**Background**

Spraying contractors work small, wet or steep fields that a tractor cannot enter. They need a four-rotor crop-spraying drone that one van and two people can move between fields all day. The contractor owns the aircraft and pays for its repairs, so damage from a hard landing should stay cheap.

The maker moulds plastics and machines small metal parts. It has no blow-moulding line, and solid plastic sections near 10 mm void in its moulds.

**Goals**

- Carry 20 litres (20 kg) of spray liquid.
- Deliver at least 4 L/min through the nozzles.
- Fly 10 minutes per battery, starting full and spraying the tank out.
- Draw about 7.3 kW in a full hover.
- Weigh 27 kg with battery, without liquid.
- Let the crew change the battery and take the tank away for washing without tools.
- Let a broken arm, leg or propeller blade be replaced singly with ordinary hand tools.

**Constraints**

- Volume: 1,000 a year.
- Cost: about 3,500 euros ex works, with one battery.
- Transport: a van bay 1.4 m long, 0.8 m wide and 1.0 m high. Nothing may be taken off to fit it.
- Supply: the contractors' chargers serve 14-cell lithium packs, 51.8 V nominal.
- Filling: from a 50 mm hose.
- Ground clearance between the landing supports: 120 mm, for stubble.
- Loads: 265 N upward at each rotor, and landings at 3 g with a full tank.
- Tank: 0.05 bar of liquid head.
- Environment: sun, farm chemicals, dust, rain and a daily rinse with a hose.

The designer's answer:

**What the aircraft must lift and survive**

I expect about 31 kg dry from the sum of the pieces, so I size for 51 kg full, not for the 47 kg that the brief hopes for.

- Hover: 51 × 9.81 / 4 = 125 N per rotor.
- Arm: 265 N × 735 mm from rotor to fold pivot = 195 N m.
- Landing: 3 × 51 × 9.81 / 4 = 375 N per leg.

**Getting 2.6 m of rotors into a 1.4 m bay**

1. **The arms fold crosswise.** Open, the blades span 2 × (867 + 446) = 2,626 mm, so fixed arms are out. Arms that fold down also lose: the front arms lie 600 mm above the ground and the rotor is 735 mm from its pivot. Instead the front arms swing aft and the rear arms forward, by 115° each.

2. **The rear arms sit 56 mm higher.** Folded, both tubes on a side lie in the same vertical plane. The step leaves 16 mm between the 40 mm tubes.

3. **The blades fold too.** A rigid 892 mm propeller laid along a folded arm would reach 529 + 446 = 975 mm from the middle, or 1.95 m overall. Two pivoted blades lie back along the arm.

4. **A screwed sleeve locks each arm.** Root and socket each carry one side of a 4° cone. An M45 × 3 sleeve draws over both. Its 4 mm of draw takes up 2 × 4 × tan 4° = 0.56 mm on the diameter, so wear does not become play. An O-ring brakes the sleeve on the tube.

**A metal ring inside a plastic body**

5. **Aluminium carries the arms; nylon keeps the water out.** A load-bearing nylon body would creep under its bolts. Two side members and two cross beams, 50 × 25 × 2 mm in 6061-T6, form a ring. A pair of rotors bends a beam with 265 × (867 − 148) mm = 191 N m, about 70 MPa at its bolt holes. Crush tubes in the beams and steel limiters in the housings let the M6 bolts clamp metal all the way.

6. **One casting serves all four corners.** The A356 arm socket is turned over for the other hand. One tool instead of two helps the cost aim.

7. **Arms are bought carbon tube, 40 × 37 mm.** At the root's rivet holes the moment is 265 × 614 mm = 163 N m, or 112 MPa on the net section with no help from the root inside. A 30 × 27 tube would bend 2.5 times as much. The A356 root sees 54 MPa at its plug's shoulder (176 N m on 3,250 mm³).

**Lift**

8. **Direct-drive motors.** A full hover asks 5.6 N m at 2,700 rpm; the motor is rated at 6 N m and peaks at 11. Those 7% in hand rest on an estimate, so the windings' temperature in a full hover has to be measured. Scaled from hover, 11 N m gives about 245 N of thrust, twice the weight per rotor. The 265 N remains the structure's load. Stator, magnets and controller are bought; base, bell and shaft are machined round them. The bell's twelve vanes draw cooling air up through the stator.

9. **Blades are moulded in PA6-GF30.** Machined or laid-up blades would cost too much at eight per aircraft. The 13 mm eye and thick shank would void if solid, so eighteen pins core the eye from each face and five flutes core the shank from below. Neighbouring discs clear each other by 1,069 − 892 = 177 mm.

**Twenty litres that leave without upsetting the balance**

10. **The tank drops through the middle of the ring.** The middle of its belly is about 12 mm ahead of the rotors' centre, so emptying it barely shifts the balance. A tank slung behind would need trim throughout the flight. The battery goes behind, with the pumps and most of the electronics in the nose.

11. **The tank is rotation-moulded HDPE, 2.8 mm thick.** There is no blow-moulding line, and a rotation mould is the cheaper tool. Neck and handle are welded on. A valved coupling parts as the tank lifts; it floats in a grommet, so its seal takes no side load.

12. **Eight nozzles hang on four forks in the downwash.** Each passes about 0.59 L/min at 3 bar, 4.7 L/min together. Two 5 L/min pumps supply them. Disc springs give each fork hinge about 0.8 N m of friction; I estimate that the fork's weight asks 0.3 N m.

**Power that survives a daily rinse**

13. **A 14-cell, 22 Ah pack slides down four rails onto a blade socket.** Two sprung catches hold it. The pack stays dead until short interlock pins close.

14. **Two identical boards split the current.** Each takes 70 A in a hover instead of 140 A. Plus and minus run side by side to spare the compass. Motor leads run inside the arm tubes, where a loose coil holds 70 mm against the 47 mm that folding draws out. Hoses run outside, where a leak shows.

15. **Foam closes the covers, the battery socket and the arm sockets.** What still enters drains through 4 mm weeps.

**Legs that break alone**

16. **20 × 1.5 mm tubes in separate clamps.** Without a crossbar, a 3 g landing bends a leg with 46 N m at its socket, 122 MPa. The crossbar cuts that to about 8 N m; the most is then 16.5 N m at the bar, 44 MPa. A bent tube is replaced alone.

**Making**

- Injection moulded: housings, covers, blades, forks with their brackets, and leg fittings. Tool cost is spread over 1,000 sets a year. Inside corners are rounded and ribs are thin.
- Investment cast, then machined: arm sockets and roots. Only fits, cones and threads are cut.
- Extruded and cut: ring tubes, pod clamps and radar brackets.
- Turned or milled: sleeves, pins, motor parts and hubs.
- Die cast: controller cases. Laser cut: hub plates and tray.

**Assembly and service**

1. Press limiters, inserts and crush tubes; join the housings with the side members.
2. Add beams and sockets, and drive the dowels.
3. Bolt on the legs, then the skids.
4. Fit pumps, meter, camera, boards and battery socket.
5. Build pods and arms; hang each on its pivot and fit the propellers.
6. Lay the leads and close the covers on their foam.
7. Drop in tank and battery. The tank's strap isn't in the model yet.

To fold: unscrew the sleeves, lay the blades together, turn up the rear forks, swing the rear arms, turn the front rotors 8° aside to clear the tail, swing the front arms, and let the rear forks down again. To change an arm, lift out tank and battery, open the covers, unscrew the arm's sleeve, unplug its leads and hose, and draw the pivot screw and pin.

**Check against the brief**

| Target | Verdict |
|---|---|
| 20 litres | To be tested by filling a first tank |
| 4 L/min | To be tested: the nozzles pass 4.7 at 3 bar, if the pumps hold that pressure at this flow |
| 10 minutes | To be tested in flight. The tank empties in 4.3 minutes, and power then falls to about 3.5 kW: some 0.7 of 1.14 kWh |
| 7.3 kW hover | To be tested: 140 A × 51.8 V = 7.25 kW |
| 27 kg dry | **Missed**: about 31 kg, to be weighed. A 16 Ah pack would save only 7.1 × 6 / 22 = 1.9 kg, so the buyer must say whether 31 kg will do |
| Battery and tank without tools | Met for the battery: catches. The tank lifts out by hand, but its strap and buckle are still to be drawn and tried |
| Single repairs by hand tools | Met for blades, legs and complete arms. Moving a motor pod to a new tube also needs a drill and a rivet gun |
| Van bay | Met: 1.21 m long, under 0.7 m wide, about 0.86 m high, with all forks hanging |
| 14-cell chargers | Met on voltage: 51.8 V. A charging lead that fits the pack's blade contacts and closes its interlock has still to be drawn |
| 50 mm filling hose | Met: 71 mm bore |
| 120 mm clearance | Met: 145 mm under the terrain radar |
| 265 N per rotor | To be tested: the beam's 70 MPa and the root's 54 lie below yield (about 240 for 6061-T6, 165 for A356-T6), but notches and fatigue must still be worked out. The tube's 112 MPa needs its maker's strength for a drilled wall; side members, sockets, pod clamps and hubs are not yet proven |
| 3 g landing | To be tested: the legs see 44 MPa from sideways bending. The skids stand on foam centred 170 mm beyond the legs, so a level landing bends them with 375 × 0.17 = 64 N m, 170 MPa; 6061-T6 yields at about 240. The clamped legs take a share of that moment, which must still be added to their 44 MPa. The plastic fittings need a drop test |
| 0.05 bar in the tank | To be tested |
| Sun, dust, rain, chemicals and rinsing | To be tested; the white tank also needs a UV-stabilised HDPE, which is not yet specified |
| 3,500 euros | Not costed, and a priced parts list must come before release; moulded blades, one socket casting and the rotation-moulded tank serve it |

Weak spots, each open until its change or test is done:

- Four rotors cannot land safely after one motor fails. The flight controller must therefore hold each flight inside a fence, below 5 m and 5 m/s, and brake all motors, so that their thrust ends within 0.3 s of a failure. Until then three motors can push the empty aircraft at 3 × 245 / 31 = 23.7 m/s², which adds 7.1 m/s. Even if it gained that both sideways and upward, it would fall for 2.05 s and land 12.1 × 2.05 + 2.6 = 27.4 m away, or 28.7 m to the blade tips. The crew must keep people out of the fence and 30 m beyond it, and nobody may stand downhill, where a wreck could roll farther; field edges may stay unsprayed. The 0.3 s has to be tested, and the sum doesn't cover a thrown blade.
- The bore of the blade's eye is its most stressed place and needs a spin and fatigue test.
- The tank is held down only by its weight and its coupling. A bounce could throw it into the rotors, so it needs a strap with a hand buckle.
- The motors have no fuses of their own; the pack's protection board guards them. One shorted lead could burn without tripping it, so each needs a slow fuse that passes full throttle's 420 / 4 = 105 A; its blowing time has to be tested.
- Full throttle disturbs the compass more than a hover does. The error must be measured, and the flight controller set to take its heading from the RTK receiver's two antennas instead.

**To do next**

None of this is in the model that follows, and its release waits for all three and for the tests and other open work named above:

1. Draw and try the tank's hold-down and the motors' protection. The strap needs anchors on the side members that clear the hoses under them; the fuses need a place near the boards, as the feed pair crosses the free part of the nose board.
2. Program the fence with its limits and the motors' braking, and time how soon their thrust ends.
3. Settle the weight with the buyer.

design.py (build123d, millimetres) builds the pieces and their assembly, and ends with product, the parts list, where each made piece names the folder of its shop programs. Its other words: bodies: what moves as one, the first standing still; joins: how the copies of a body hold; joints: a tree, each at 0 in the pose drawn; stops: copies that meet at the end of a range; followers: pushed along until they touch; cables: drawn only; order: each copy with the way it comes from, and how far; show: about six seconds of the product at work; limbs: a latch, tab or flap that bends as part of its piece; carries: the load of its use; yearly: how many are made in a year; spec: the ratings, loads, sizes and flows of such a product; drives: what moves each axis; tools: tool points with their payload; balances: it walks, flies, swims or balances. Part 1 of 5:

FILE: design.py
"""Four-rotor 20 litre crop sprayer with cross-folding arms. The nose points to -y, +x is the aircraft's left."""

import functools
import math

from build123d import *


UP, DOWN = (0, 0, 1), (0, 0, -1)

# Arms
ARM_ANGLE, FOLD_ANGLE, BLADES_ASIDE = 25, 115, 8
ARM_X, ARM_Y = 216.5, 231  # where the tube's axis leaves the socket
ARM_LENGTH = 718  # from there to the rotor
TUBE_D, TUBE_BORE = 40, 37
FRONT_Z = 600
PIVOT_S, PIVOT_N, PIVOT_D = -17, -20, 8  # along and beside the tube
FORK_S, FORK_N, HOSE_CLIP_S = 612, 50, 335

# Ring frame: extruded box tube, 50 x 25 x 2 once it is milled
BOX_H, BOX_W, BOX_WALL = 50, 25, 2
SIDE_X, SIDE_END, BEAM_Y = 148, 200, 195  # ends and beams
BEAM_HALF = SIDE_X - BOX_W / 2 - 0.5
SOCKET_BOLTS, BEAM_BOLTS, BOLT_HOLE = (165, 190), (100, 124), 6.6
BOLT_ASIDE = 5  # the side members' bolts stand outboard and leave a 10.5 mm way for the leads
BOLT_X, CABLE_X = SIDE_X + BOLT_ASIDE, SIDE_X - 5.3
CRUSH_D, CRUSH_FOOT, CRUSH_BORE, CRUSH_PRESS, CRUSH_PLAY = 10, 8, 6.4, 0.04, 0.1
LIMITER_D, LIMITER_BOSS = 10, 15  # steel sleeves carry the ring bolts' 5 kN through the nylon
DOWEL_D, DOWEL_LENGTH, DOWEL_X = 8, 60, sum(BEAM_BOLTS) / 2
STUB_Y, STUB_HALF, RING_WASHER = sum(SOCKET_BOLTS) / 2, 22.5, 1.6

# Arm socket, root and lock sleeve
CHEEK, EYE_GAP, EYE_D, NUT_POCKET, SADDLE_T = 6, 40, 22, 4.6, 12
PIN_D, PIN_PLAY, PIVOT_BUSH, EYE_FLOAT = 12, 0.02, (14, 12, 20, 1), 0.2  # the bush's outside, length, flange and its thickness
SEAT_PLAY, SEAT_X, SEAT_Y, SEAT_TOOL, SEAT_LEAD, MILL_STOCK = 0.15, 162, 212, 20, 1.5, 0.5  # the cheeks are milled where they grip the box tubes, and so are the tubes' narrow faces
EYE_HALF = (EYE_GAP - EYE_FLOAT) / 2 - PIVOT_BUSH[3]
SOCKET_HALF, CHEEK_IN = BOX_H / 2 + CHEEK, BOX_H / 2 + SEAT_PLAY - MILL_STOCK
REAR_Z = FRONT_Z + BOX_H / 2 + SOCKET_HALF
EAR_OUT, EAR_IN, EAR_BASE, EAR_WALL = 27, -35, (171, 140), 4
TONGUE_D, TONGUE_LENGTH, CONE, COLLAR_D, COLLAR_W = 50, 28, 4, 53.5, 2
SADDLE_BORE, BARREL_END = TUBE_D + 0.1, 30  # both cones, the saddle and the barrel that lies in it are machined
LOCK_D, LOCK_PITCH, LOCK_FROM, LOCK_TO, LOCK_TURNS = 45, 3, 36, 55, 11  # M45 x 3, greased
ROOT_BORE, PLUG_BORE, PLUG_D, PLUG_LENGTH, PLUG_FILLET, CAST_STOCK = 28, 32, 36.8, 60, 1, 0.8  # the plug is turned, for an even bond line in the tube
PLUG_LEAD, PLUG_CHAMFER = 1, 0.6  # the lead-in at its end, along and across
RIVET_D, RIVET_HOLE, ROOT_RIVET, POD_RIVET = 4, 4.1, 104, -72  # they clock root and pod on the tube
SLEEVE_D, SLEEVE_LENGTH, SLEEVE_NOSE, SLEEVE_NOSE_D, SLEEVE_PLAIN, SLEEVE_GAP = 54, 60, 14, 49, 30, 6  # the gap leaves 4 mm of draw, which takes up 0.55 on the cone's diameter
SLEEVE_RELIEF, SLEEVE_LIP, DRAG_RING, DRAG_GROOVE = (48, 53, 45.4), 40.6, (39, 2.5), (55, 58.15, 44.4)  # an O-ring, squeezed by 12 %, brakes the sleeve on the tube
ANTENNA_AT, EAR_SCREWS = (189, 222), ((205, 184), (182, 243))
MAST_D, MAST_H, MAST_BORE, STUD_D, STUD, RELIEF_D, RELIEF = 12, 56, 3, 8, 12, 6.2, 2

# Housings and covers
WALL, COVER_WALL, DRAFT, SHUT_OFF = 3, 2.5, 1.5, 3
WALL_FILLET, COVER_FILLET, RIB_FILLET = WALL / 2, COVER_WALL / 2, 0.6  # inside corners of the mouldings
FLOOR_Z, FLANK_X = 562, 168
FRONT_BACK, FRONT_RIM, RIM_KNEE, RIM_SLOPE = -108, 644, -219, 0.52
NOSE_TIP, NOSE_CORNER, NOSE_CHIN = -369, (118, -334), -332
CROWN_Y, CROWN_Z, COVER_BACK_Z, COVER_BACK_SLOPE = -190, 779, 650, 0.65
CHIN_HALF, CHIN_Y, CHIN_Z = 54, -298, 578
VENT_FROM, VENT_TOP, VENT_SLOTS, VENT_PITCH = 62, 624, 4, 12
REAR_FRONT, REAR_RIM = 84, REAR_Z + SOCKET_HALF
REAR_CORNER, TAIL_ROOT, TAIL_CORNER, TAIL_TIP = (168, 259), (62, 288), (56, 311), 323
WELL_X, WELL_Y, PLUG_BAY_X, PLUG_BAY_Y, GUIDE_YS = 119.5, 177, 68, 213, (108, 154)
GUIDE_X, GUIDE_W, GUIDE_WEB, GUIDE_END, GUIDE_DRAFT, GUIDE_PLAY, TANK_PLAY = 108, 3, 4.6, FLOOR_Z + 4, 0.55, 0.3, 0.3
COVER_LAP, TAPE_W, TAPE_T, TAPE_GAP, PAD_D = 1, 3, 1.5, 1, 6  # pads under the screws leave the rims' foam tape squeezed by a third
SHELF_Z, SHELF_LIP, SHELF_PLAY, SHELF_SEAL, SHELF_SQUEEZE = 699, 2, 1, 3, 1  # the rear cover's floor round the battery socket
LEAD_SEAL_T, LEAD_SEAL_SQUEEZE, LEAD_HOLE, LEAD_Y = 8, 2, (10.5, 8), 224
TAIL_PANEL, TAIL_PANEL_DEPTH, EAR_PAD, BROW_HALF, BROW_Z = (27, REAR_RIM + 13), 3, 1.6, 36, 591
FLANK_GROOVES = range(96, 133, 12)
NOSE_SCREWS, TAIL_SCREWS = ((72, -339), (162, -226), (163, -114.5), (48, -114.5)), ((40, 307),)
BOSS_D, PILOT, SCREW_HOLE, WELL_D = 7, 2.5, 3.4, 7  # for 2.9 mm thread-forming screws
NOSE_HOLE = 3.9  # leaves room for the nose cover and its housing to shrink unalike
CLIP_YS, CLIP_DROP, CLIP_SCREW, CLIP_D, CLIP_W, CLIP_LIP, INSERT_D = (-125, 117), 42, 9, 48, 20, 16.4, 5
JAW_ROOT, JAW_SWING = (-19, 11), 4
WEEP_D, FRONT_WEEPS, REAR_WEEPS = 4, ((110, -262), (66, -296), (96, -117), (76, -117), (21, -117)), ((90, 192), (46, 192), (10, 192))  # rinsing water runs out here
LIMBER_XS, LIMBER_W, PUNCH_HOLE = (-112, -57, 0, 57, 112), 6, 8.5  # gaps in the nose's cross ribs, and the holes through which the dowels are driven out
BOARD_SIZE, BOARD_CORNER, BOARD_HOLES, BOARD_PLACES = (120, 60), 4, (53, 23), ((-258, 572), (243, 636))
BOARD_T, FEED_PADS, POD_PLUGS, AUX_PLUGS = 2, ((0, -20), (0, -4)), (36, 8), ((-15, 21), (0, 21), (15, 21))  # the feed's plus, then its minus
XT150_PITCH, XT30_PITCH, PAD_BORES = 12, 5, (6.5, 5, 1.8)  # for the feed's studs, XT150 and XT30 pins
TRAY_SIZE, TRAY_CORNER, TRAY_SCREWS, RIVET_NUT_D, RIVET_NUT_HEAD = (164, 124, 2), 8, (-72, -36, 36, 72), 6, 7  # M4 blind rivet nuts lie flush in 90 degree countersinks

# Tank
TANK_WALL, TANK_ROUND = 2.8, 8
SHOULDER_Z, SKIRT_X, SKIRT_TOP = FRONT_Z + BOX_H / 2, 167, 680
TANK_FRONT, TANK_BACK, TANK_X, TANK_BOTTOM, TANK_CHAMFER = -104, 81, 131, 303, 22
RIDGE_Y, RIDGE_Z, RIDGE_X, TOP_FRONT, TOP_BACK = -20, 812, 88, 9, 11
GROOVE_TOP, GROOVE_Y, OUTLET_Y, OUTLET_D = 596, -62, -84, 16
FILLER_Y, FILLER_D, NECK_D, NECK_H, NECK_PITCH = -117, 76, 92, 54, 6
NECK_ROOT_D, THREAD_PLAY, THREAD_ROOT, THREAD_FLANK, THREAD_DROP, NECK_TURNS = 87, 0.4, 3, 15, 24, 2.3  # the flanks overlap by 2.1 mm
CAP_BORE, CAP_RELIEF, CAP_SKIRT, CAP_SKIRT_D = NECK_D + 2 * THREAD_PLAY, 9, 28, 98
CAP_D, CAP_H, CAP_TOP, CAP_RIBS, SEAL_D, SEAL_BORE, SEAL_T = 116, 20, 3, 12, 93, 78, 2
TETHER_D, TETHER_BORE, TETHER_TOP, TETHER_H = 97, 91, -31, 8
VENT_D, VENT_SEAT, BUTTON_TOP, BUTTON_END, BARB = 4, 8, 7, -2, 0.7
FOOT_X, FOOT_YS, FOOT_W, NUB_D, NUB_H, DRAIN_Y, DRAIN_D, DRAIN_LENGTH = 90, (-62, 40), 44, 32, 26, -11, 24, 15
SUMP_Z = TANK_BOTTOM - 14  # the belly hangs between the four notches that the feet stand in
HANDLE_FROM, HANDLE_TO, HANDLE_Z, HANDLE_W, HANDLE_T, HANDLE_ROUND = -48, 66, 860, 28, 24, 10
STRAINER_Y, OUTLET_SEAL = 24, 2

# Battery
PACK_X, PACK_FROM, PACK_TO, PACK_BOTTOM, PACK_TOP, PACK_SEAM, PLUG_Z = 116, 88, 174, 484, 764, 721, 725
GRIP_FLOOR, GRIP_W = PACK_TOP - 30, 56  # room for a hand under the handle
PACK_MID, BUTTON_Z, BUTTON_SIZE = (PACK_FROM + PACK_TO) / 2, 738, (40, 16)
POWER_PANEL, POWER_PANEL_Y = (60, 9, 1.5), PACK_FROM + 9
BLADE_XS, CONTACT_SIZE, CATCH_OUT, CATCH_TRAVEL, CATCH_GAP = (18, -18), (24, 4, 22), 127, 9, 1
SOCKET_BODY, SOCKET_HEAD, SOCKET_CORNER, SOCKET_TOP, LEAD_Z = (108, 24), (84, 14), 3, PLUG_Z + 2.5, 690  # the head stands in a recess under the pack's plug block
PLUG_PLAY, SLOT_W, SLOT_TOP, LEAF_T, LEAF_PRESS = 1.5, 10, SOCKET_TOP + 25, 0.6, 0.2
SIGNAL_PINS, SIGNAL_PIN = (36, 3), (1.5, 10)  # shorter than the blades, so that they close last and open first

# Landing gear: 20 x 1.5 tube
LEG_D, LEG_WALL, LEG_YS = 20, 1.5, (-145, 115)
TRACK, SKID_LENGTH, FOAM_D, FOAM_BORE, FOAM_LENGTH, FOAM_ROUND = 573, 800, 44, 19, 200, 6
SKID_Z, SKID_Y, BAR_Z = FOAM_D / 2, sum(LEG_YS) / 2, 194
TEE_D, TEE_RUN, TEE_BRANCH, TEE_SEAT, TEE_SLIT, SLIT, EAR_AT, EAR_HALF = 27, 44, 44, 13, 20, 1.5, 17, 5.5
PIN_FLAT, NUT_SINK, NUT_FLATS = TEE_D / 2 + 0.2, 1.2, 5.7  # M3 nuts lie in hexagon pockets
LEG_FLANGE, LEG_BOLT, LEG_SOCKET, LEG_SEAT, LEG_SLIT, LEG_EDGE, LEG_EARS = (34, 57, 4), 20, 66, 12, 26, 16, (40, 58)
SPLAY = math.degrees(math.atan2(TRACK / 2 - SIDE_X, FLOOR_Z - SKID_Z))
LEG_REACH = (FLOOR_Z - SKID_Z) / math.cos(math.radians(SPLAY))
LEG_LENGTH = LEG_REACH - LEG_SEAT - TEE_SEAT
BAR_REACH = (BAR_Z - SKID_Z) / math.cos(math.radians(SPLAY))
BAR_X = TRACK / 2 - BAR_REACH * math.sin(math.radians(SPLAY))
BAR_LENGTH = 2 * (BAR_X - TEE_SEAT)
BRACKET_W, BRACKET_FACE, BRACKET_TOP, BRACKET_FOOT, RADAR_SCREW, LUG_SLIT = 72, -26, 62, -26, 26, 4

# Motor pod, heights above the tube's axis
POD_FROM, POD_TO, POD_W, CLAMP_D, TUBE_END = -86, 54, 66, 46, 15
DECK_Z, DECK, LUG_Z, LUG_HALF, LUG_W, LUG_SCREWS, LUG_SCREW_Z = 25, 6, -35, 40, 8, (-26, 6), -28
SOLE_HALF, SOLE_T, SOLE_HOLES = 20, 3, (32, 15)  # the seat for a nozzle under the pod
CASE_TOP, CASE_ROOF, CASE_WALL, POD_SCREW, CASE_SCREW_X, LEAD_X = 51, 47, 2.5, (16, 27), -58, 32
VENT_R, VENTS, INNER_VENT_R, PHASE_HOLE = 40, 18, 26.5, 7
SHAFT_WASHER = 1.6
BASE_D, BASE_T, POST_D, POST_TOP, STATOR_Z, STACK, STATOR_D = 92, 4, 36, 82, 60, 20, 96  # inside
SHAFT_D, BEARING_D, BEARING_W, UPPER_BEARING = 12, 28, 8, 72  # 6001
MOTOR_D, RING_BORE, RING_Z, BELL_Z, BELL_TOP, SLOTS, MAGNETS = 104, 101, 56, 88, 94, 36, 42
VANES, VANE_T, VANE_TOP, VANE_TOOL = 12, 4, 91.5, 8  # the bell is a centrifugal fan
HOOP_BORE, EXIT_TOOL, EXIT_H, EXIT_AT = 98, 16, 4, 53.5  # a closed hoop joins the vanes' ends, and a keyseat cutter opens the slots above it
HUB_W, HUB_T, HUB_SCREW, PILOT_D, BLADE_AT, BLADE_ROOT, BLADE_T, WASHER_T, PLATE_T = 32, 8, (7, 10.5), 15, 33, 36, 13, 0.5, 3
WAVE_WASHER, WAVE_GAP = (28, 15, 0.5), 0.9  # 2.5 high when free, it presses each blade between its two nylon washers
BUSH_D, BUSH_BORE, BUSH_H, PLATE_WINDOW = 14, 6.2, WAVE_GAP + BLADE_T + 2 * WASHER_T, (26, 12)
HUB_TOP = BELL_TOP + HUB_T
BLADE_Z = HUB_TOP + WAVE_GAP + WASHER_T + BLADE_T / 2
BLADE_LAND, LAND_CROWN = 0.9, 0.05  # the land lies along both edges and grows into the shank's sides; it is crowned for draft
BLADE_RISE = 4  # the aerofoil lies above the middle of the eye, so that its pull works against the thrust's moment
# Blade stations: radius, leading edge, trailing edge, pitch angle, thickness; the shank's also have their own land and rise
SHANK = [(36, 17, -17, 0, 15, 14.5, 0), (47, 17, -17, 0.5, 14, 12.5, 0), (58, 17.5, -18, 3, 12.6, 9, 0), (69, 17.5, -19.5, 7, 11.6, 5.5, 0.2), (80, 18, -23, 12, 10.4, 3.2, 0.6),
         (92, 19, -30, 17, 8.6, 1.6, 1.3), (105, 21, -38, 20, 6.6, 1.1, 2.2), (120, 23.5, -45, 21, 5.1, 0.9, 3), (135, 25, -48, 21, 4.4, 0.9, 3.6)]
AEROFOIL = [(160, 25, -47, 19.5, 4.3), (190, 25, -44, 17.5, 4.2), (260, 22, -37, 14, 3.6), (330, 18, -30, 11.5, 3), (395, 13, -24, 9.5, 2.5), (430, 8, -20, 8.5, 2.1), (446, 0, -16, 8, 1.8)]
BLADE = SHANK + [(*row, BLADE_LAND, BLADE_RISE) for row in AEROFOIL]
EYE_CORES, EYE_CORE_AT, EYE_CORE_D, EYE_WEB = 18, 13.6, 3, 1.5  # round-ended pins core the eye from both faces, where it is least stressed
BLADE_GATE = -BLADE_ROOT / 2 - 0.1
EYE_FACE, EYE_RAMP = 50, 8  # the eye's two faces run on into the shank, and out of it at this angle
FLUTES, FLUTE_PITCH, FLUTE_W, FLUTE_SKIN = 5, 6, 2, 4
FLUTE_FROM, NECK_AT, FLUTE_TO = 19, 60, 115  # they begin this far from the pivot; the neck and their run-out are radii of the rotor

# Spray fork, heights from the tube's axis
SADDLE_W, SADDLE_D, SADDLE_SCREW, STEM_TOP, STEM_END, STEM_PINS = 36, 47, (11, 28), -30, -160, (-52, -146)
FORK_TOP, FORK_HUB, FORK_SPREAD, ELBOW_TOP, ELBOW_END, NOZZLE_TIP = -125, -184, 100, -201, -230, -287
NOZZLE_SHANK, NOZZLE_PITCH, NOZZLE_LENGTH, NOZZLE_TAP, COLLET_D, COLLET_TOP = 16, 1.5, 18, 21, 14, -196  # M16 x 1.5
HINGE_Z, HINGE_HOLE, FORK_SWING, CLEVIS_GAP, CLEVIS_REACH, CLEVIS_END, KNUCKLE_D, KNUCKLE_END = -17.5, 4.3, 95, 29, 18, -34, 25, -65
DISC_SPRING = 12, 4.2, 0.75  # as it is loaded; two give the hinge 400 N and 0.8 N m of friction
HOSE_D, HOSE_DROP, HOSE_ASIDE = 8, 27, 30

# Units under the nose
PUMP_X, PUMP_Y, PUMP_DROP, PUMP_HALF, PUMP_SCREW, PUMP_PLUG = 56, -190, 54, 31, (20, 37), (60, -128)
FOOT_T, INSERT_H, PANEL_D = 3, 6, 12
COUPLING_D, COUPLING_HOLE, COUPLING_LUG, LUG_RIB, GROMMET_LIP = 20, 26, (21, 17), 19.5, 2  # M20 x 1.5 in a rubber grommet
METER_Y, METER_SCREW, CAMERA_Y, CAMERA_SCREW, GROMMETS = -132, 28, -312, 28, ((108, -128), (108, 194))


def sin(a):
    return math.sin(math.radians(a))


def cos(a):
    return math.cos(math.radians(a))


def tan(a):
    return math.tan(math.radians(a))


def rod(a, b, d, d_end=None):
    """A round bar from a to b, tapered if it has a second diameter."""
    a, b = Vector(a), Vector(b)
    at, length = Plane(a, z_dir=b - a), (b - a).length
    return Solid.make_cylinder(d / 2, length, at) if d_end is None else Solid.make_cone(d / 2, d_end / 2, length, at)


def post(x, y, root, tip, d, draft=1):
    """An upright boss or core pin, d across at its tip."""
    return rod((x, y, root), (x, y, tip), d + 2 * abs(tip - root) * tan(draft), d) if draft else rod((x, y, root), (x, y, tip), d)


def block(x0, x1, y0, y1, z0, z1):
    return Solid.make_box(x1 - x0, y1 - y0, z1 - z0, Plane((x0, y0, z0)))


def grown(outline, by):
    """An outline with every side moved outward."""
    turn = math.copysign(1, sum(a[0] * b[1] - b[0] * a[1] for a, b in zip(outline, outline[1:] + outline[:1])))
    out = []
    for a, p, b in zip(outline[-1:] + outline[:-1], outline, outline[1:] + outline[:1]):
        m, n = (Vector(v[1] - u[1], u[0] - v[0]).normalized() * turn for u, v in ((a, p), (p, b)))
        move = (m + n) * (by / (1 + m.dot(n)))
        out.append((p[0] + move.X, p[1] + move.Y))
    return out


def prism(outline, start, end, draft=0, at=Plane.XY):
    """An outline carried from start to end; it narrows on the way by the draft angle."""
    rings = [[at.from_local_coords((u, v, w)) for u, v in ring] for ring, w in ((outline, start), (grown(outline, -abs(end - start) * tan(draft)), end))]
    walls = [[rings[0][i - 1], rings[0][i], rings[1][i], rings[1][i - 1]] for i in range(len(outline))]
    return Solid(Shell([Face(Wire.make_polygon(corners)) for corners in rings + walls])).fix()


def oblong(x0, x1, y0, y1):
    return [(x0, y0), (x1, y0), (x1, y1), (x0, y1)]


def both_sides(half):
    """A whole outline from its half at x >= 0."""
    return half + [(-x, y) for x, y in reversed(half) if x]


def pairs(points):
    return [(side * x, y) for x, y in points for side in (1, -1)]


def corners(x, y):
    return [(x, y), (-x, y), (-x, -y), (x, -y)]


def facet(a, b, c, out):
    """A flat face through three points, which looks roughly toward out."""
    normal = (Vector(b) - Vector(a)).cross(Vector(c) - Vector(a)).normalized()
    return a, tuple(normal * math.copysign(1, normal.dot(Vector(out))))


def faceted(facets, inset=0):
    """The convex body inside flat faces (point, outward normal) and their mirror images, each moved in by inset."""
    body = block(-400, 400, -600, 600, 0, 1000)
    for point, normal in facets:
        for side in (1, -1) if abs(normal[0]) > 1e-9 else (1,):
            n = Vector(side * normal[0], normal[1], normal[2]).normalized()
            body = body.split(Plane(Vector(side * point[0], point[1], point[2]) - n * inset, z_dir=n), keep=Keep.BOTTOM)
    return body.solid()


def softened(facets, radius, inset=0):
    """The same body with all edges rounded."""
    return faceted(facets, radius).offset_3d(None, radius - inset, kind=Kind.ARC).solid()


def creases(body, inside=True, least=20):
    """The edges at which two faces meet in an inside corner, or in an outside one, by that many degrees."""
    sides = {}
    for face in body.faces():
        for edge in face.edges():
            sides.setdefault(edge, []).append((face.normal_at(edge @ 0.5), edge % 0.5))
    turns = {edge: (pair[0][0].get_angle(pair[1][0]), pair[0][0].cross(pair[1][0]).dot(pair[0][1])) for edge, pair in sides.items() if len(pair) == 2}
    return ShapeList(edge for edge, (angle, turn) in turns.items() if angle > least and (turn < 0) == inside)


def height_on(face, x, y):
    (px, py, pz), (nx, ny, nz) = face
    return pz - (nx * (abs(x) - px) + ny * (y - py)) / nz


def on_arm(s, n):
    """A point along and beside the rear left arm, in the aircraft's plan."""
    return ARM_X + s * cos(ARM_ANGLE) - n * sin(ARM_ANGLE), ARM_Y + s * sin(ARM_ANGLE) + n * cos(ARM_ANGLE)


def cone_d(s):
    """Across the socket's tongue and the root's, which the lock sleeve wedges together."""
    return TONGUE_D - 2 * s * tan(CONE)


def rim_z(y):
    return FRONT_RIM + max(0, RIM_KNEE - y) * RIM_SLOPE


def above_rim(lift=0):
    return prism([(y, rim_z(y) + lift) for y in (-420, RIM_KNEE, -40)] + [(-40, 900), (-420, 900)], -260, 260, at=Plane.YZ)


PIVOT = on_arm(PIVOT_S, PIVOT_N)
FOLDED_X = PIVOT[0] - PIVOT_N
EAR_BACK = on_arm(0, EAR_OUT)[1]
SOCKET_IN, TAB_X = SIDE_X - BOX_W / 2 - 1.5, BEAM_BOLTS[0] - 10
FRONT_BOLTS = [*((BOLT_X, -y) for y in SOCKET_BOLTS), (BOLT_X, LEG_YS[0] + LEG_BOLT), *((x, -BEAM_Y) for x in BEAM_BOLTS)]
REAR_BOLTS = [(BOLT_X, LEG_YS[1] - LEG_BOLT), (BOLT_X, LEG_YS[1] + LEG_BOLT), *((BOLT_X, y) for y in SOCKET_BOLTS)]
SOCKET_HOLES, SOCKET_DOWELS = [(BOLT_X, y) for y in SOCKET_BOLTS] + [(x, BEAM_Y) for x in BEAM_BOLTS], [(BOLT_X, STUB_Y), (DOWEL_X, BEAM_Y)]
# Each box tube's bolts and dowels
MEMBER_HOLES = [(BOLT_ASIDE, y) for x, y in FRONT_BOLTS + REAR_BOLTS if x == BOLT_X], [(BOLT_ASIDE, STUB_Y), (BOLT_ASIDE, -STUB_Y)]
BEAM_HOLES = pairs((x, 0) for x in BEAM_BOLTS), pairs([(DOWEL_X, 0)])
STUB_HOLES = [(BOLT_ASIDE, y - STUB_Y) for y in SOCKET_BOLTS], [(BOLT_ASIDE, 0)]
PACK_SOCKET_SCREW, SOCKET_SHOULDER = TRAY_SCREWS[-1], SHELF_Z + SHELF_SQUEEZE - SHELF_SEAL


# ---------------------------------------------------------------- Ring frame

def box_tube(plane, half, bolts, dowels):
    with BuildPart() as tube:
        with BuildSketch(plane):
            Rectangle(BOX_W, BOX_H)
            Rectangle(BOX_W - 2 * BOX_WALL, BOX_H - 2 * BOX_WALL, mode=Mode.SUBTRACT)
        extrude(amount=half, both=True)
        for spots, d in ((bolts, CRUSH_FOOT), (dowels, DOWEL_D)):
            with Locations(*spots):
                Hole(d / 2)
        with Locations(*((x, y, BOX_H / 2) for x, y in bolts)):
            Hole(CRUSH_D / 2, 2 * BOX_WALL)
    return tube.part


def make_side_member():
    """The same piece, turned over, serves the other side."""
    return box_tube(Plane.XZ, SIDE_END, *MEMBER_HOLES)


def make_cross_beam():
    with BuildPart() as beam:
        add(box_tube(Plane.YZ, BEAM_HALF, *BEAM_HOLES))
        with Locations(*((x, 0, BOX_H / 2) for x in TRAY_SCREWS)):
            CounterSinkHole(RIVET_NUT_D / 2, RIVET_NUT_HEAD / 2, 2 * BOX_WALL, 90)
    return beam.part


def make_corner_stub():
    """Fills a rear socket above the side member, so that the bolts load both its cheeks"""
    return box_tube(Plane.XZ, STUB_HALF, *STUB_HOLES)


def crush_profile():
    """Diameters from the foot upward; z = 0 in the box tube's middle."""
    top, floor, foot, body = BOX_H / 2, BOX_WALL - BOX_H / 2, CRUSH_FOOT - CRUSH_PLAY, CRUSH_D - CRUSH_PLAY
    return [(foot - 0.6, 0.2 - top), (foot, 0.5 - top), (foot, floor), (body, floor), (body, top - 4), (CRUSH_D + CRUSH_PRESS, top - 3), (CRUSH_D + CRUSH_PRESS, top)]


def make_crush_tube():
    """Pressed through one wall of a box tube at each bolt; its shoulder stands on the other wall and its foot in that wall's hole."""
    outline = [(d / 2, z) for d, z in crush_profile()]
    with BuildPart() as tube:
        with BuildSketch(Plane.XZ):
            Polygon((CRUSH_BORE / 2, outline[0][1]), *outline, (CRUSH_BORE / 2, BOX_H / 2), align=None)
        revolve()
    return tube.part


def socket_plan():
    tab, y0, y1 = TAB_X, BEAM_Y - BOX_W / 2, BEAM_Y + BOX_W / 2
    return [on_arm(0, EAR_OUT), (SOCKET_IN, EAR_BACK), (SOCKET_IN, y1 + 18), (tab, y1), (tab, y0), (SOCKET_IN, y0), (SOCKET_IN, SOCKET_BOLTS[0] - 12), (FLANK_X - 4, EAR_BASE[1]), EAR_BASE, on_arm(0, EAR_IN)]


def jamb_outline():
    """The wall that ties the cheeks on the side toward which the arm folds."""
    base, along = Vector(EAR_BASE), (Vector(on_arm(0, EAR_IN)) - Vector(EAR_BASE)).normalized()
    inward, jamb = Vector(-along.Y, along.X) * EAR_WALL, base + along * 44
    return [(p.X, p.Y) for p in (base, jamb, jamb + inward, base + inward)]


def seat_room():
    """What the mill takes from between the cheeks, with a lead-in at the tip of the beam's tab."""
    half, r, tab = BOX_H / 2 + SEAT_PLAY, SEAT_TOOL / 2, TAB_X
    lead = prism([(tab - 1, -half - SEAT_LEAD - 1), (tab + SEAT_LEAD, -half), (tab + SEAT_LEAD, half), (tab - 1, half + SEAT_LEAD + 1)], 0, -300, at=Plane.XZ)
    return [block(0, SEAT_X, 0, SEAT_Y, -half, half), *(rod((0, SEAT_Y, z), (SEAT_X, SEAT_Y, z), SEAT_TOOL) for z in (half - r, r - half)), lead]


def make_arm_socket(cast=False):
    """The corner that an arm hangs in: two cheeks round the pivot, and a conical half-round tongue for the lock sleeve. The same piece, turned over, serves the other hand."""
    face = Plane((ARM_X, ARM_Y, 0), x_dir=(-sin(ARM_ANGLE), cos(ARM_ANGLE), 0), z_dir=(cos(ARM_ANGLE), sin(ARM_ANGLE), 0))
    heel, stock = on_arm(-SADDLE_T, EAR_OUT + (SADDLE_T * sin(ARM_ANGLE) - EAR_WALL) / cos(ARM_ANGLE)), 2 * CAST_STOCK * cast
    with BuildPart() as socket:
        with BuildSketch(Plane.XY.offset(CHEEK_IN)):
            Polygon(*socket_plan(), align=None)
        extrude(amount=SOCKET_HALF - CHEEK_IN, dir=(0, 0, 1))
        add(post(*PIVOT, EYE_GAP / 2 - MILL_STOCK * cast, BOX_H / 2 + 1, EYE_D, 0))
        with BuildSketch(Plane.XY.offset(SOCKET_HALF)):
            with Locations(PIVOT):
                RegularPolygon(14.2 / 2, 6, major_radius=False)  # takes the pivot screw's head or its nut
        extrude(amount=-NUT_POCKET, mode=Mode.SUBTRACT)
        mirror(about=Plane.XY)
        # The back wall, with the thick saddle that the tongue stands on, and the jamb
        with BuildSketch():
            Polygon(on_arm(0, 2), on_arm(0, EAR_OUT), (SOCKET_IN, EAR_BACK), (SOCKET_IN, EAR_BACK - EAR_WALL), heel, on_arm(-SADDLE_T, 2), align=None)
            Polygon(*jamb_outline(), align=None)
        extrude(amount=CHEEK_IN, both=True)
        for length, root, tip in ((TONGUE_LENGTH, TONGUE_D + stock, cone_d(TONGUE_LENGTH) + stock), (COLLAR_W, COLLAR_D, TONGUE_D + 2 * CAST_STOCK)):
            add(Location(face) * rod((0, 0, 0), (0, 0, length), root, tip).split(Plane.YZ.offset(2)))
        add(rod((*on_arm(-SADDLE_T - 1, 0), 0), (*on_arm(TONGUE_LENGTH, 0), 0), SADDLE_BORE - stock), mode=Mode.SUBTRACT)
        if not cast:
            add(seat_room(), mode=Mode.SUBTRACT)
            for spots, d in (([PIVOT], PIN_D), (SOCKET_HOLES, BOLT_HOLE), (SOCKET_DOWELS, DOWEL_D), ([ANTENNA_AT], STUD_D), (EAR_SCREWS, 3)):
                with Locations(*spots):
                    Hole(d / 2)
    return socket.part


PIN_LENGTH, PIN_BORE, PIN_LEAD = 2 * (SOCKET_HALF - NUT_POCKET) - 0.2, PIVOT_D + 0.2, 0.6


def make_pivot_pin():
    """Stands in both cheeks round the pivot screw, which only retains it; the root's bushes turn on it"""
    with BuildPart() as pin:
        add(ring(PIN_D - PIN_PLAY, PIN_BORE, 0, PIN_LENGTH))
        chamfer(pin.edges().filter_by(GeomType.CIRCLE).group_by(SortBy.RADIUS)[-1].sort_by(Axis.Z)[-1], PIN_LEAD)
    return pin.part


# ---------------------------------------------------------------- Housings and covers
# Foam closes both bays: on the covers' rims, round the battery socket and across each arm socket. What still gets in drains; boards are lacquered and units are sealed in themselves.
# The bead of sealant in the joints round the sockets and the side members is left off

CORNER_TOP, KNEE_TOP = (*NOSE_CORNER, rim_z(NOSE_CORNER[1])), (FLANK_X + 3, RIM_KNEE, FRONT_RIM)
FLANK_FROM = NOSE_CORNER[1] + (RIM_KNEE - NOSE_CORNER[1]) * (FLANK_X - NOSE_CORNER[0]) / (KNEE_TOP[0] - NOSE_CORNER[0])
FRONT_PLAN = both_sides([(0, NOSE_TIP), NOSE_CORNER, (FLANK_X, FLANK_FROM), (FLANK_X, FRONT_BACK)])
REAR_PLAN = both_sides([(WELL_X, WELL_Y), (WELL_X, REAR_FRONT), (FLANK_X, REAR_FRONT), REAR_CORNER, TAIL_ROOT, TAIL_CORNER, (0, TAIL_TIP)])
FLOOR = ((0, 0, FLOOR_Z), (0, 0, -1))
NOSE_FACE = facet((0, NOSE_TIP, rim_z(NOSE_TIP)), CORNER_TOP, (0, NOSE_CHIN, FLOOR_Z), (0, -1, 0))
NOSE_CHEEK = facet(CORNER_TOP, KNEE_TOP, (124, -290, FLOOR_Z), (1, 0, 0))


def flank(inset):
    """The sides are upright outside, where slides form them, and drafted inside."""
    return (FLANK_X, 0, REAR_RIM), (cos(0.6), 0, -sin(0.6)) if inset else (1, 0, 0)


def recess(x0, x1, y0, y1, z0, z1, by):
    """A drafted opening in a housing's underside, grown by a wall."""
    return prism(grown(oblong(x0, x1, y0, y1), by + (z1 + by - z0) * tan(1)), z0, z1 + by, 1)


@functools.cache
def front_form(inset=0):
    back = ((0, FRONT_BACK, FRONT_RIM), (0, cos(DRAFT), -sin(DRAFT)))
    tub = [FLOOR, back, NOSE_FACE, NOSE_CHEEK, flank(inset), ((0, 0, 760), (0, 0, 1))]
    (px, py, pz), (nx, ny, nz) = NOSE_FACE
    brow = Vector(nx, ny, 0).normalized()
    vent = [FLOOR, ((0, py - nz * (VENT_TOP - pz) / ny, VENT_TOP), (brow.X, brow.Y, -tan(3))), NOSE_CHEEK, ((0, -260, 0), (0, 1, 0)), ((0, 0, 660), (0, 0, 1))]
    pads = faceted(vent, inset) - prism(grown(oblong(-VENT_FROM, VENT_FROM, -400, -200), inset + 2), FLOOR_Z - 10, 670, DRAFT)
    return faceted(tub, inset) + pads - recess(-CHIN_HALF, CHIN_HALF, -400, CHIN_Y, FLOOR_Z - 10, CHIN_Z, inset)


def board_screws(place):
    return [(x, place[0] + y) for x, y in corners(*BOARD_HOLES)]


def clip_screws(end):
    z = REAR_Z - CLIP_DROP if end == 0 else FRONT_Z + CLIP_DROP
    return [(CLIP_YS[end] + way * CLIP_SCREW, z) for way in (1, -1)]


def clip_holes(end, side):
    return [rod((side * (FLANK_X - 6), y, z), (side * (FLANK_X + 1), y, z), INSERT_D) for y, z in clip_screws(end)]


def socket_windows():
    return [block(*sorted((side * 125, side * 200)), -EAR_BACK - 0.4, -EAR_BASE[1] + 0.4, FRONT_Z - SOCKET_HALF, FRONT_Z + SOCKET_HALF + 0.4) for side in (1, -1)]


def socket_notches():
    return [block(*sorted((side * 130, side * 200)), EAR_BASE[1] - 0.4, EAR_BACK + 0.4, SHOULDER_Z - 0.3, 700) for side in (1, -1)]


def member_windows(y0, y1):
    return [block(x - BOX_W / 2 - 0.3, x + BOX_W / 2 + 0.3, y0, y1, FRONT_Z - BOX_H / 2, SHOULDER_Z + 0.4) for x in (SIDE_X, -SIDE_X)]


def rib(x0, x1, y0, y1, top):
    return prism(oblong(x0, x1, y0, y1), FLOOR_Z + 1, top, 0.7)


UNIT_HOLES = [(side * PUMP_X + x, PUMP_Y + y) for side in (1, -1) for x, y in corners(*PUMP_SCREW)] + pairs([(METER_SCREW, METER_Y)])


def insert_holes():
    return [post(x, y, FLOOR_Z - 1, FLOOR_Z + INSERT_H + 0.5, INSERT_D, 0) for x, y in UNIT_HOLES]


def tank_ear(end, side):
    """Lies in the floor's plane before one of the tank's four bevelled corners. The tapered tank settles between them"""
    way, y, wall = ((1, TANK_BACK - 3, REAR_FRONT + 2.5), (-1, TANK_FRONT + 2, FRONT_BACK - 3.5))[end]
    reach = TANK_X - TANK_CHAMFER + way * y - 1.4 * tan(DRAFT) * (SHOULDER_Z - FLOOR_Z - WALL) + TANK_PLAY * math.sqrt(2)
    inner, outer = (WELL_X + 3.5, TANK_X - TANK_CHAMFER - 1)[end], TANK_X - 1
    outline = [(inner, wall), (inner, way * (reach - inner)), (outer, way * (reach - outer)), (outer + 6, way * (reach - outer)), (outer + 26, wall)]
    return prism([(side * x, y) for x, y in outline], FLOOR_Z + WALL, FLOOR_Z, DRAFT)


def camera_brow():
    """Its underside shades the camera, and its face runs out into the nose."""
    (px, py, pz), (nx, ny, nz) = NOSE_FACE
    z, out = BROW_Z + 6, Vector(nx, ny, 0).normalized()
    faces = [((0, 0, BROW_Z), DOWN), ((0, 0, BROW_Z + 20), UP), ((0, py - nz * (z - pz) / ny, z), (out.X, out.Y, -tan(2))), ((BROW_HALF, 0, BROW_Z), (1, 0, -tan(10)))]
    return faceted(faces) - faceted([NOSE_FACE], WALL / 2)


def behind_nose(edges):
    return edges.filter_by_position(Axis.Y, FRONT_BACK - WALL + 0.5, 0)


def make_front_housing():
    member_z, socket_z = FRONT_Z - BOX_H / 2, FRONT_Z - SOCKET_HALF
    with BuildPart() as housing:
        add(front_form())
        add([front_form(WALL), above_rim()], mode=Mode.SUBTRACT)
        fillet(creases(housing.part), WALL_FILLET)
        # Bosses and ribs
        inside = [post(x, y, FLOOR_Z + 1, member_z if y > -EAR_BASE[1] else socket_z, LIMITER_BOSS) for x, y in pairs(FRONT_BOLTS)]
        inside += [post(x, y, FLOOR_Z + 1, FLOOR_Z + INSERT_H + 2.5, INSERT_D + 4.5) for x, y in UNIT_HOLES]
        inside += [post(x, y, FLOOR_Z + 1, BOARD_PLACES[0][1], BOSS_D) for x, y in board_screws(BOARD_PLACES[0])]
        inside += [rib(x - 1, x + 1, -226, FRONT_BACK, member_z) for x in (-86, -28, 28, 86)]
        inside += [rib(x0 + LIMBER_W / 2, x1 - LIMBER_W / 2, y - 1, y + 1, socket_z - 1) for y in (-143, -178, -208, -246) for x0, x1 in zip((-175, *LIMBER_XS), (*LIMBER_XS, 175))]
        add([piece & front_form(WALL / 2) for piece in inside])
        fillet(creases(housing.part), RIB_FILLET)
        add([cover_boss(x, y, rim_z(y) + 20, floor) & front_form(WALL / 2) for spot, floor in zip(NOSE_SCREWS, (600, SHOULDER_Z, FLOOR_Z + 1, FLOOR_Z + 1)) for x, y in pairs([spot])])
        add(above_rim(), mode=Mode.SUBTRACT)
        # Sunk nose panel and the grooves of the two grilles
        panel = prism(both_sides([(VENT_FROM - 6, CHIN_Z - 20), (VENT_FROM - 5, VENT_TOP + 6), (102, VENT_TOP + 12), (104, 688), (0, 706)]), 250, 400, at=Plane.XZ)
        add(panel - faceted([NOSE_FACE], 0.9), mode=Mode.SUBTRACT)
        for x, _ in pairs((VENT_FROM + 13 + k * VENT_PITCH, 0) for k in range(VENT_SLOTS)):
            groove = prism([(x - 3.6, FLOOR_Z - 1), (x + 3.6, FLOOR_Z - 1), (x + 2.6, VENT_TOP - 10), (x - 2.6, VENT_TOP - 10)], 270, 400, at=Plane.XZ)
            add(groove - Pos(0, 1.3, -2) * front_form(), mode=Mode.SUBTRACT)
        add(camera_brow())
        # Ribbed lug for the tank's coupling, and the ears that locate the tank
        half, tip = COUPLING_LUG[0], OUTLET_Y + COUPLING_LUG[1]
        add([prism(both_sides([(half + 1, FRONT_BACK - 4), (half, tip)]), FLOOR_Z + WALL, FLOOR_Z, DRAFT), tank_ear(1, 1), tank_ear(1, -1)])
        fillet(behind_nose(creases(housing.part)).filter_by(Axis.X), WALL_FILLET)
        for x in (LUG_RIB, -LUG_RIB):
            web = prism([(FRONT_BACK - 3, FLOOR_Z + 1), (tip - 2, FLOOR_Z + 1), (tip - 2, FLOOR_Z + WALL + 1), (FRONT_BACK - 3, FLOOR_Z + 24)], x - 2, x + 2, at=Plane.YZ)
            add(web & prism([(x - 1.3, FRONT_BACK - 3), (x + 1.3, FRONT_BACK - 3), (x + 0.85, tip), (x - 0.85, tip)], FLOOR_Z, SHOULDER_Z))
        fillet([edge for edge in behind_nose(creases(housing.part)) if abs(abs(edge.center().X) - LUG_RIB) < 2], RIB_FILLET)
        # Windows for the sockets and the side members
        add(socket_windows(), mode=Mode.SUBTRACT)
        add(member_windows(-EAR_BASE[1] - 1, FRONT_BACK + 5), mode=Mode.SUBTRACT)
        for spots, d in ((pairs(FRONT_BOLTS), LIMITER_D), ([(0, OUTLET_Y)], COUPLING_HOLE), ([GROMMETS[0], (0, METER_Y)], 10), (pairs([PUMP_PLUG]), PANEL_D + 0.2), (pairs(FRONT_WEEPS), WEEP_D),
                         (pairs((x, -y) for x, y in SOCKET_DOWELS), PUNCH_HOLE)):
            add([post(x, y, FLOOR_Z - 1, member_z + 1, d, 0) for x, y in spots], mode=Mode.SUBTRACT)
        add(insert_holes(), mode=Mode.SUBTRACT)
        add([post(x, CAMERA_Y, CHIN_Z - 1, CHIN_Z + WALL + 1, 6 if x == 0 else SCREW_HOLE, 0) for x in (-CAMERA_SCREW, 0, CAMERA_SCREW)], mode=Mode.SUBTRACT)
        add([post(x, y, BOARD_PLACES[0][1], FLOOR_Z + 1.6, PILOT, 0) for x, y in board_screws(BOARD_PLACES[0])], mode=Mode.SUBTRACT)
        add([post(x, y, rim_z(y) + 3, rim_z(y) - depth, PILOT, 0) for spot, depth in zip(NOSE_SCREWS, (16, 14, 11.5, 11.5)) for x, y in pairs([spot])], mode=Mode.SUBTRACT)
        add(boss_flutes(), mode=Mode.SUBTRACT)
        add(clip_holes(0, 1) + clip_holes(0, -1), mode=Mode.SUBTRACT)
    return housing.part


def cover_boss(x, y, top, root):
    return post(x, y, root, top, BOSS_D, 0.5)

def boss_flutes():
    """The bosses on the front housing's back wall are cored from behind."""
    return [prism([(x - 1.2, y - 1.8), (x + 1.2, y - 1.8), (x + 1.7, FRONT_BACK + 1), (x - 1.7, FRONT_BACK + 1)], FLOOR_Z + WALL, FRONT_RIM - 13.5) for x, y in pairs(NOSE_SCREWS[2:])]


def corner_trims():
    """Behind each rear socket the back wall stops where it would run out to a feather edge"""
    foot = SHOULDER_Z - 0.3
    return [prism([(side * x, z) for x, z in ((FLANK_X - 6, foot), (FLANK_X + 1, foot), (FLANK_X + 1, foot + 32))], -REAR_CORNER[1], 3 - EAR_BACK, at=Plane.XZ) for side in (1, -1)]


def boss_wells():
    """The rear board's bosses are cored from below."""
    return [post(x, y, FLOOR_Z - 1, BOARD_PLACES[1][1] - 11, 4, 0.5) for x, y in board_screws(BOARD_PLACES[1])]


COVER_TIP, COVER_CORNER, COVER_KNEE, COVER_HEEL = ((x, y, rim_z(y) + high) for (x, y), high in zip(grown(FRONT_PLAN, COVER_LAP), (4, 4, 4, COVER_BACK_Z - FRONT_RIM)))
COVER_TOP = facet(COVER_TIP, COVER_CORNER, (0, CROWN_Y, CROWN_Z), (0, 0, 1))
COVER_SHOULDER = (102, -178, height_on(COVER_TOP, 102, -178))
COVER_BACK = ((0, FRONT_BACK + COVER_LAP, COVER_BACK_Z), (0, 1, COVER_BACK_SLOPE))
COVER_SLOPES = [COVER_TOP, COVER_BACK, facet(COVER_CORNER, COVER_SHOULDER, COVER_KNEE, (1, 0, 0)), facet(COVER_SHOULDER, COVER_KNEE, COVER_HEEL, (1, 0, 0))]


def skirt(a, b, z):
    """A nearly upright side from a to b in plan, which looks to the right of that way."""
    way = (Vector(b[:2]) - Vector(a[:2])).normalized()
    return (a[0], a[1], z), (way.Y, -way.X, tan(DRAFT))


@functools.cache
def nose_form(inset=0, radius=0):
    edge = [COVER_TIP, COVER_CORNER, COVER_KNEE, COVER_HEEL, COVER_BACK[0]]
    facets = COVER_SLOPES + [skirt(a, b, a[2]) for a, b in zip(edge, edge[1:])] + [((0, 0, 600), (0, 0, -1))]
    return softened(facets, inset + radius, inset) if radius else faceted(facets, inset)


def nose_seat(y):
    return rim_z(y) + 4.5


def nose_pads():
    return [post(x, y, nose_seat(y), nose_seat(y) - 8, PAD_D, 0) for x, y in pairs(NOSE_SCREWS)]


def make_nose_cover():
    with BuildPart() as cover:
        add(nose_form())
        add(nose_form(COVER_WALL, COVER_FILLET), mode=Mode.SUBTRACT)
        # Screw wells
        add([post(x, y, nose_seat(y) + 40, nose_seat(y) - 8, WELL_D + 4) & nose_form(COVER_WALL / 2) for x, y in pairs(NOSE_SCREWS)])
        add(above_rim(TAPE_GAP), mode=Mode.INTERSECT)
        add([pad & above_rim() for pad in nose_pads()])
        add([post(x, y, nose_seat(y) + 50, nose_seat(y), WELL_D) for x, y in pairs(NOSE_SCREWS)], mode=Mode.SUBTRACT)
        add([post(x, y, nose_seat(y) + 1, nose_seat(y) - 9, NOSE_HOLE, 0) for x, y in pairs(NOSE_SCREWS)], mode=Mode.SUBTRACT)
    return cover.part


REAR_RAMP = facet((0, SIDE_END + 4, FLOOR_Z), (50, SIDE_END + 4, FLOOR_Z), (0, 262, 618), (0, 0, -1))


@functools.cache
def rear_form(inset=0):
    top, front = ((0, 0, 720), (0, 0, 1)), ((0, REAR_FRONT, REAR_RIM), (0, -cos(0.55), -sin(0.55)))
    back = facet((*REAR_CORNER, REAR_RIM), (*TAIL_ROOT, REAR_RIM), (REAR_CORNER[0], REAR_CORNER[1] - 5, 600), (0, 1, 0))
    tail = [top, ((0, 0, 575), (0, 0, -1)), ((0, SIDE_END - 5, 0), (0, -1, 0)),
            facet((*TAIL_ROOT, REAR_RIM), (*TAIL_CORNER, REAR_RIM), (48, 280, 575), (1, 0, 0)),
            facet((*TAIL_CORNER, REAR_RIM), (0, TAIL_TIP, REAR_RIM), (46, 287, 575), (0, 1, 0))]
    return faceted([FLOOR, REAR_RAMP, top, front, back, flank(inset)], inset) + faceted(tail, inset) - recess(-WELL_X, WELL_X, 0, WELL_Y, FLOOR_Z - 10, 730, inset - 43 * tan(1))


GUIDES = [(side, y) for side in (1, -1) for y in GUIDE_YS]


def guide_rail(side, y, end=GUIDE_END, play=0):
    """The pack stands on its flat top. It widens downward, so that the pack's groove closes on it over its whole length"""
    return prism(grown(oblong(*sorted((side * GUIDE_X, side * (WELL_X + 8))), y - GUIDE_W / 2, y + GUIDE_W / 2), play), REAR_RIM, end, -GUIDE_DRAFT)


def guide_core(side, y):
    """The tongue of the mould's core that forms a rail; its sides lean where they shut on the cavity."""
    return prism(oblong(*sorted((side * (GUIDE_X - 16), side * (WELL_X - 1))), y - 16, y + 16), REAR_RIM, GUIDE_END, SHUT_OFF)


def guide_web(side, y):
    """Ties a rail to the well's wall, and is drafted the other way."""
    web = prism(oblong(*sorted((side * (GUIDE_X + 2), side * (WELL_X + 8))), y - GUIDE_WEB / 2, y + GUIDE_WEB / 2), REAR_RIM, GUIDE_END, GUIDE_DRAFT)
    return web - guide_core(side, y) - rear_form(WALL / 2)


def flank_grooves(side):
    return [prism(oblong(y - 3, y + 3, FLOOR_Z - 1, FLOOR_Z + 26), side * (FLANK_X + 0.1), side * (FLANK_X - 0.8), 20, Plane.YZ) for y in FLANK_GROOVES]


def make_rear_housing():
    member_z = FRONT_Z - BOX_H / 2
    with BuildPart() as housing:
        add(rear_form())
        add(rear_form(WALL), mode=Mode.SUBTRACT)
        split(bisect_by=Plane.XY.offset(REAR_RIM), keep=Keep.BOTTOM)
        fillet(creases(housing.part), WALL_FILLET)
        # Ribs, bosses and the battery's guides
        limiters = [post(x, y, FLOOR_Z + 1, member_z, LIMITER_BOSS) for x, y in pairs(REAR_BOLTS)]
        inside = [rib(x - 1.3, x + 1.3, WELL_Y, 300, FRONT_Z) for x in (-70, -22, 22, 70)] + [cover_boss(x, y, REAR_RIM, 580) for x, y in pairs(TAIL_SCREWS)]
        add([piece & rear_form(WALL / 2) for piece in inside + limiters[2:]] + [guide_web(*guide) for guide in GUIDES])
        fillet(creases(housing.part), RIB_FILLET)
        in_walls = limiters[:2] + [post(x, y, FLOOR_Z + 1, BOARD_PLACES[1][1], BOSS_D, 0.5) for x, y in board_screws(BOARD_PLACES[1])]
        add([piece & rear_form(WALL / 2) for piece in in_walls])
        add([guide_rail(*guide) & guide_core(*guide) for guide in GUIDES])
        add([tank_ear(0, side) for side in (1, -1)])
        add(flank_grooves(1) + flank_grooves(-1), mode=Mode.SUBTRACT)
        # Notches for the sockets, windows for the side members
        add(socket_notches() + corner_trims(), mode=Mode.SUBTRACT)
        add(member_windows(REAR_FRONT - 5, REAR_FRONT + 8), mode=Mode.SUBTRACT)
        add([post(x, y, FLOOR_Z - 1, member_z + 1, LIMITER_D, 0) for x, y in pairs(REAR_BOLTS)] + [post(*GROMMETS[1], FLOOR_Z - 1, member_z, 10, 0)], mode=Mode.SUBTRACT)
        add([post(x, y, BOARD_PLACES[1][1], BOARD_PLACES[1][1] - 9, PILOT, 0) for x, y in board_screws(BOARD_PLACES[1])], mode=Mode.SUBTRACT)
        add([post(x, y, REAR_RIM, REAR_RIM - 17, PILOT, 0) for x, y in pairs(TAIL_SCREWS)], mode=Mode.SUBTRACT)
        add(boss_wells() + [post(x, y, FLOOR_Z - 1, FLOOR_Z + WALL + 1, d, 0) for spots, d in ((REAR_WEEPS, WEEP_D), (SOCKET_DOWELS[:1], PUNCH_HOLE)) for x, y in pairs(spots)], mode=Mode.SUBTRACT)
        add(clip_holes(1, 1) + clip_holes(1, -1), mode=Mode.SUBTRACT)
    return housing.part


@functools.cache
def rear_cover_form(inset=0):
    under, z = ((0, 0, REAR_RIM - 12), (0, 0, -1)), REAR_RIM + 3
    outer, root = (REAR_CORNER[0] + 1, REAR_CORNER[1] + 1, z), (TAIL_ROOT[0], TAIL_ROOT[1] + 1, z)
    corner, tip = (TAIL_CORNER[0] + 1, TAIL_CORNER[1] + 1, z), (0, TAIL_TIP + 1, z)
    ridge = [under, ((0, REAR_FRONT, z), (0, -1, tan(8))), ((0, 231, 723), (0, -0.1, 1)),
             facet(outer, (outer[0], REAR_FRONT, z), (150, 231, 723), (1, 0, 0)), facet(outer, root, (150, 231, 723), (0, 1, 0)),
             skirt((outer[0], 0), outer, z), skirt(outer, root, z)]
    tail = facet(corner, tip, (47, 292, 733), (0, 1, 0))
    hump = [under, ((0, 205, z), (0, -1, 0.1)), ((0, 239, 738), (0, 0.08, 1)), ((0, 232, 738), (0, -0.6, 1)),
            facet(corner, (TAIL_ROOT[0] + 2, 270, z), (47, 292, 733), (1, 0, 0)), tail, skirt(root, corner, z), skirt(corner, tip, z)]
    well = prism(grown(oblong(-WELL_X, WELL_X, 40, WELL_Y), inset - 1), REAR_RIM - 20, 760, -3)
    bay = prism(grown(both_sides([(PLUG_BAY_X + 24, WELL_Y - 10), (PLUG_BAY_X + 24, WELL_Y), (PLUG_BAY_X, PLUG_BAY_Y)]), inset), SHELF_Z + COVER_WALL - inset, 760, -3)
    half, sill = TAIL_PANEL
    panel = prism(grown(both_sides([(half, sill), (half + 3, 750)]), inset), -330, -280, at=Plane.XZ) - faceted([tail], TAIL_PANEL_DEPTH + inset)
    return faceted(ridge, inset) + faceted(hump, inset) - well - bay - panel


def shelf_window(grow=0):
    """Round the battery socket's head."""
    x, y = (size / 2 + SHELF_PLAY + grow for size in SOCKET_HEAD)
    return prism(oblong(-x, x, BEAM_Y - y, BEAM_Y + y), SHELF_Z + COVER_WALL + SHELF_LIP, SHELF_Z, -3)


def tape_room():
    """Between its two ears the rear cover stands on the foam tape."""
    return block(-FLANK_X - 2, FLANK_X + 2, REAR_FRONT - 10, TAIL_TIP + 10, REAR_RIM - 1, REAR_RIM + TAPE_GAP)


def make_rear_cover():
    """Its shelf closes the bay under the pack's plug block, and drains forward into the open well."""
    ear = [(FLANK_X - 6, EAR_BASE[1] - 8), (EAR_BASE[0] + 1, EAR_BASE[1] - 1), on_arm(1, EAR_IN - 1), on_arm(1, EAR_OUT + 1), (FLANK_X - 6, EAR_BACK + 1)]
    pad = [(FLANK_X - 6, EAR_BASE[1] + 2), on_arm(-30, EAR_IN + 4), on_arm(-20, EAR_IN + 14), on_arm(-20, 10), (FLANK_X - 6, EAR_BACK - 20)]
    with BuildPart() as cover:
        add(rear_cover_form())
        fillet(creases(cover.part), COVER_FILLET)
        add([prism([(side * x, y) for x, y in ear], REAR_RIM, REAR_RIM + 3.5, 20) for side in (1, -1)])
        add([prism([(side * x, y) for x, y in pad], REAR_RIM + 3.5, REAR_RIM + 3.5 + EAR_PAD, 60) for side in (1, -1)])
        fillet([edge for edge in creases(cover.part) if edge.length > 60], RIB_FILLET)
        hollow = rear_cover_form(COVER_WALL).solid()
        add(hollow.fillet(COVER_FILLET, creases(hollow, inside=False).filter_by_position(Axis.Z, REAR_RIM - 8, 800)), mode=Mode.SUBTRACT)
        add([post(x, y, 740, REAR_RIM - 1, WELL_D + 4) & rear_cover_form(COVER_WALL / 2) for x, y in pairs(TAIL_SCREWS)])
        split(bisect_by=Plane.XY.offset(REAR_RIM), keep=Keep.TOP)
        add(tape_room(), mode=Mode.SUBTRACT)
        add([post(x, y, REAR_RIM + 2, REAR_RIM, PAD_D, 0) for x, y in pairs(TAIL_SCREWS)])
        add([post(x, y, 745, REAR_RIM + 2.5, WELL_D) for x, y in pairs(TAIL_SCREWS + EAR_SCREWS)], mode=Mode.SUBTRACT)
        add([post(x, y, REAR_RIM + 4, REAR_RIM - 1, SCREW_HOLE, 0) for x, y in pairs(TAIL_SCREWS + EAR_SCREWS)], mode=Mode.SUBTRACT)
        # A lip keeps standing water out of the window
        add(shelf_window(SHELF_LIP))
        fillet(creases(cover.part).filter_by_position(Axis.Z, SHELF_Z + COVER_WALL - 0.1, SHELF_Z + COVER_WALL + 0.1).filter_by_position(Axis.X, -PLUG_BAY_X, PLUG_BAY_X), RIB_FILLET)
        add(shelf_window(), mode=Mode.SUBTRACT)
    return cover.part


def make_shelf_seal():
    """Lies on the battery socket's shoulder, and the rear cover's shelf squeezes it"""
    with BuildPart() as seal:
        with BuildSketch():
            RectangleRounded(*SOCKET_BODY, SOCKET_CORNER)
            RectangleRounded(*SOCKET_HEAD, SOCKET_CORNER, mode=Mode.SUBTRACT)
        extrude(amount=SHELF_SEAL)
    return seal.part


LEAD_SEAL_ENDS = EAR_BASE[1] - 0.4 - LEAD_SEAL_SQUEEZE - LEAD_Y, EAR_BACK - EAR_WALL + LEAD_SEAL_SQUEEZE - LEAD_Y
LEAD_SEAL_OUTLINE = oblong(*LEAD_SEAL_ENDS, -CHEEK_IN - LEAD_SEAL_SQUEEZE, CHEEK_IN + LEAD_SEAL_SQUEEZE)


def make_lead_seal():
    """A wall of closed-cell foam across an arm socket, stuck on the box tube. The leads are wrapped in butyl tape and pressed in through a knife slit, which is left off"""
    with BuildPart() as seal:
        with BuildSketch():
            Polygon(*LEAD_SEAL_OUTLINE, align=None)
            SlotOverall(*LEAD_HOLE, mode=Mode.SUBTRACT)
        extrude(amount=LEAD_SEAL_T)
    return seal.part


def clip_foot_holes():
    foot = FLANK_X - FOLDED_X
    return [rod((foot - 1, y, -CLIP_DROP), (foot + 3.6, y, -CLIP_DROP), 4.5) for y in (CLIP_SCREW, -CLIP_SCREW)]
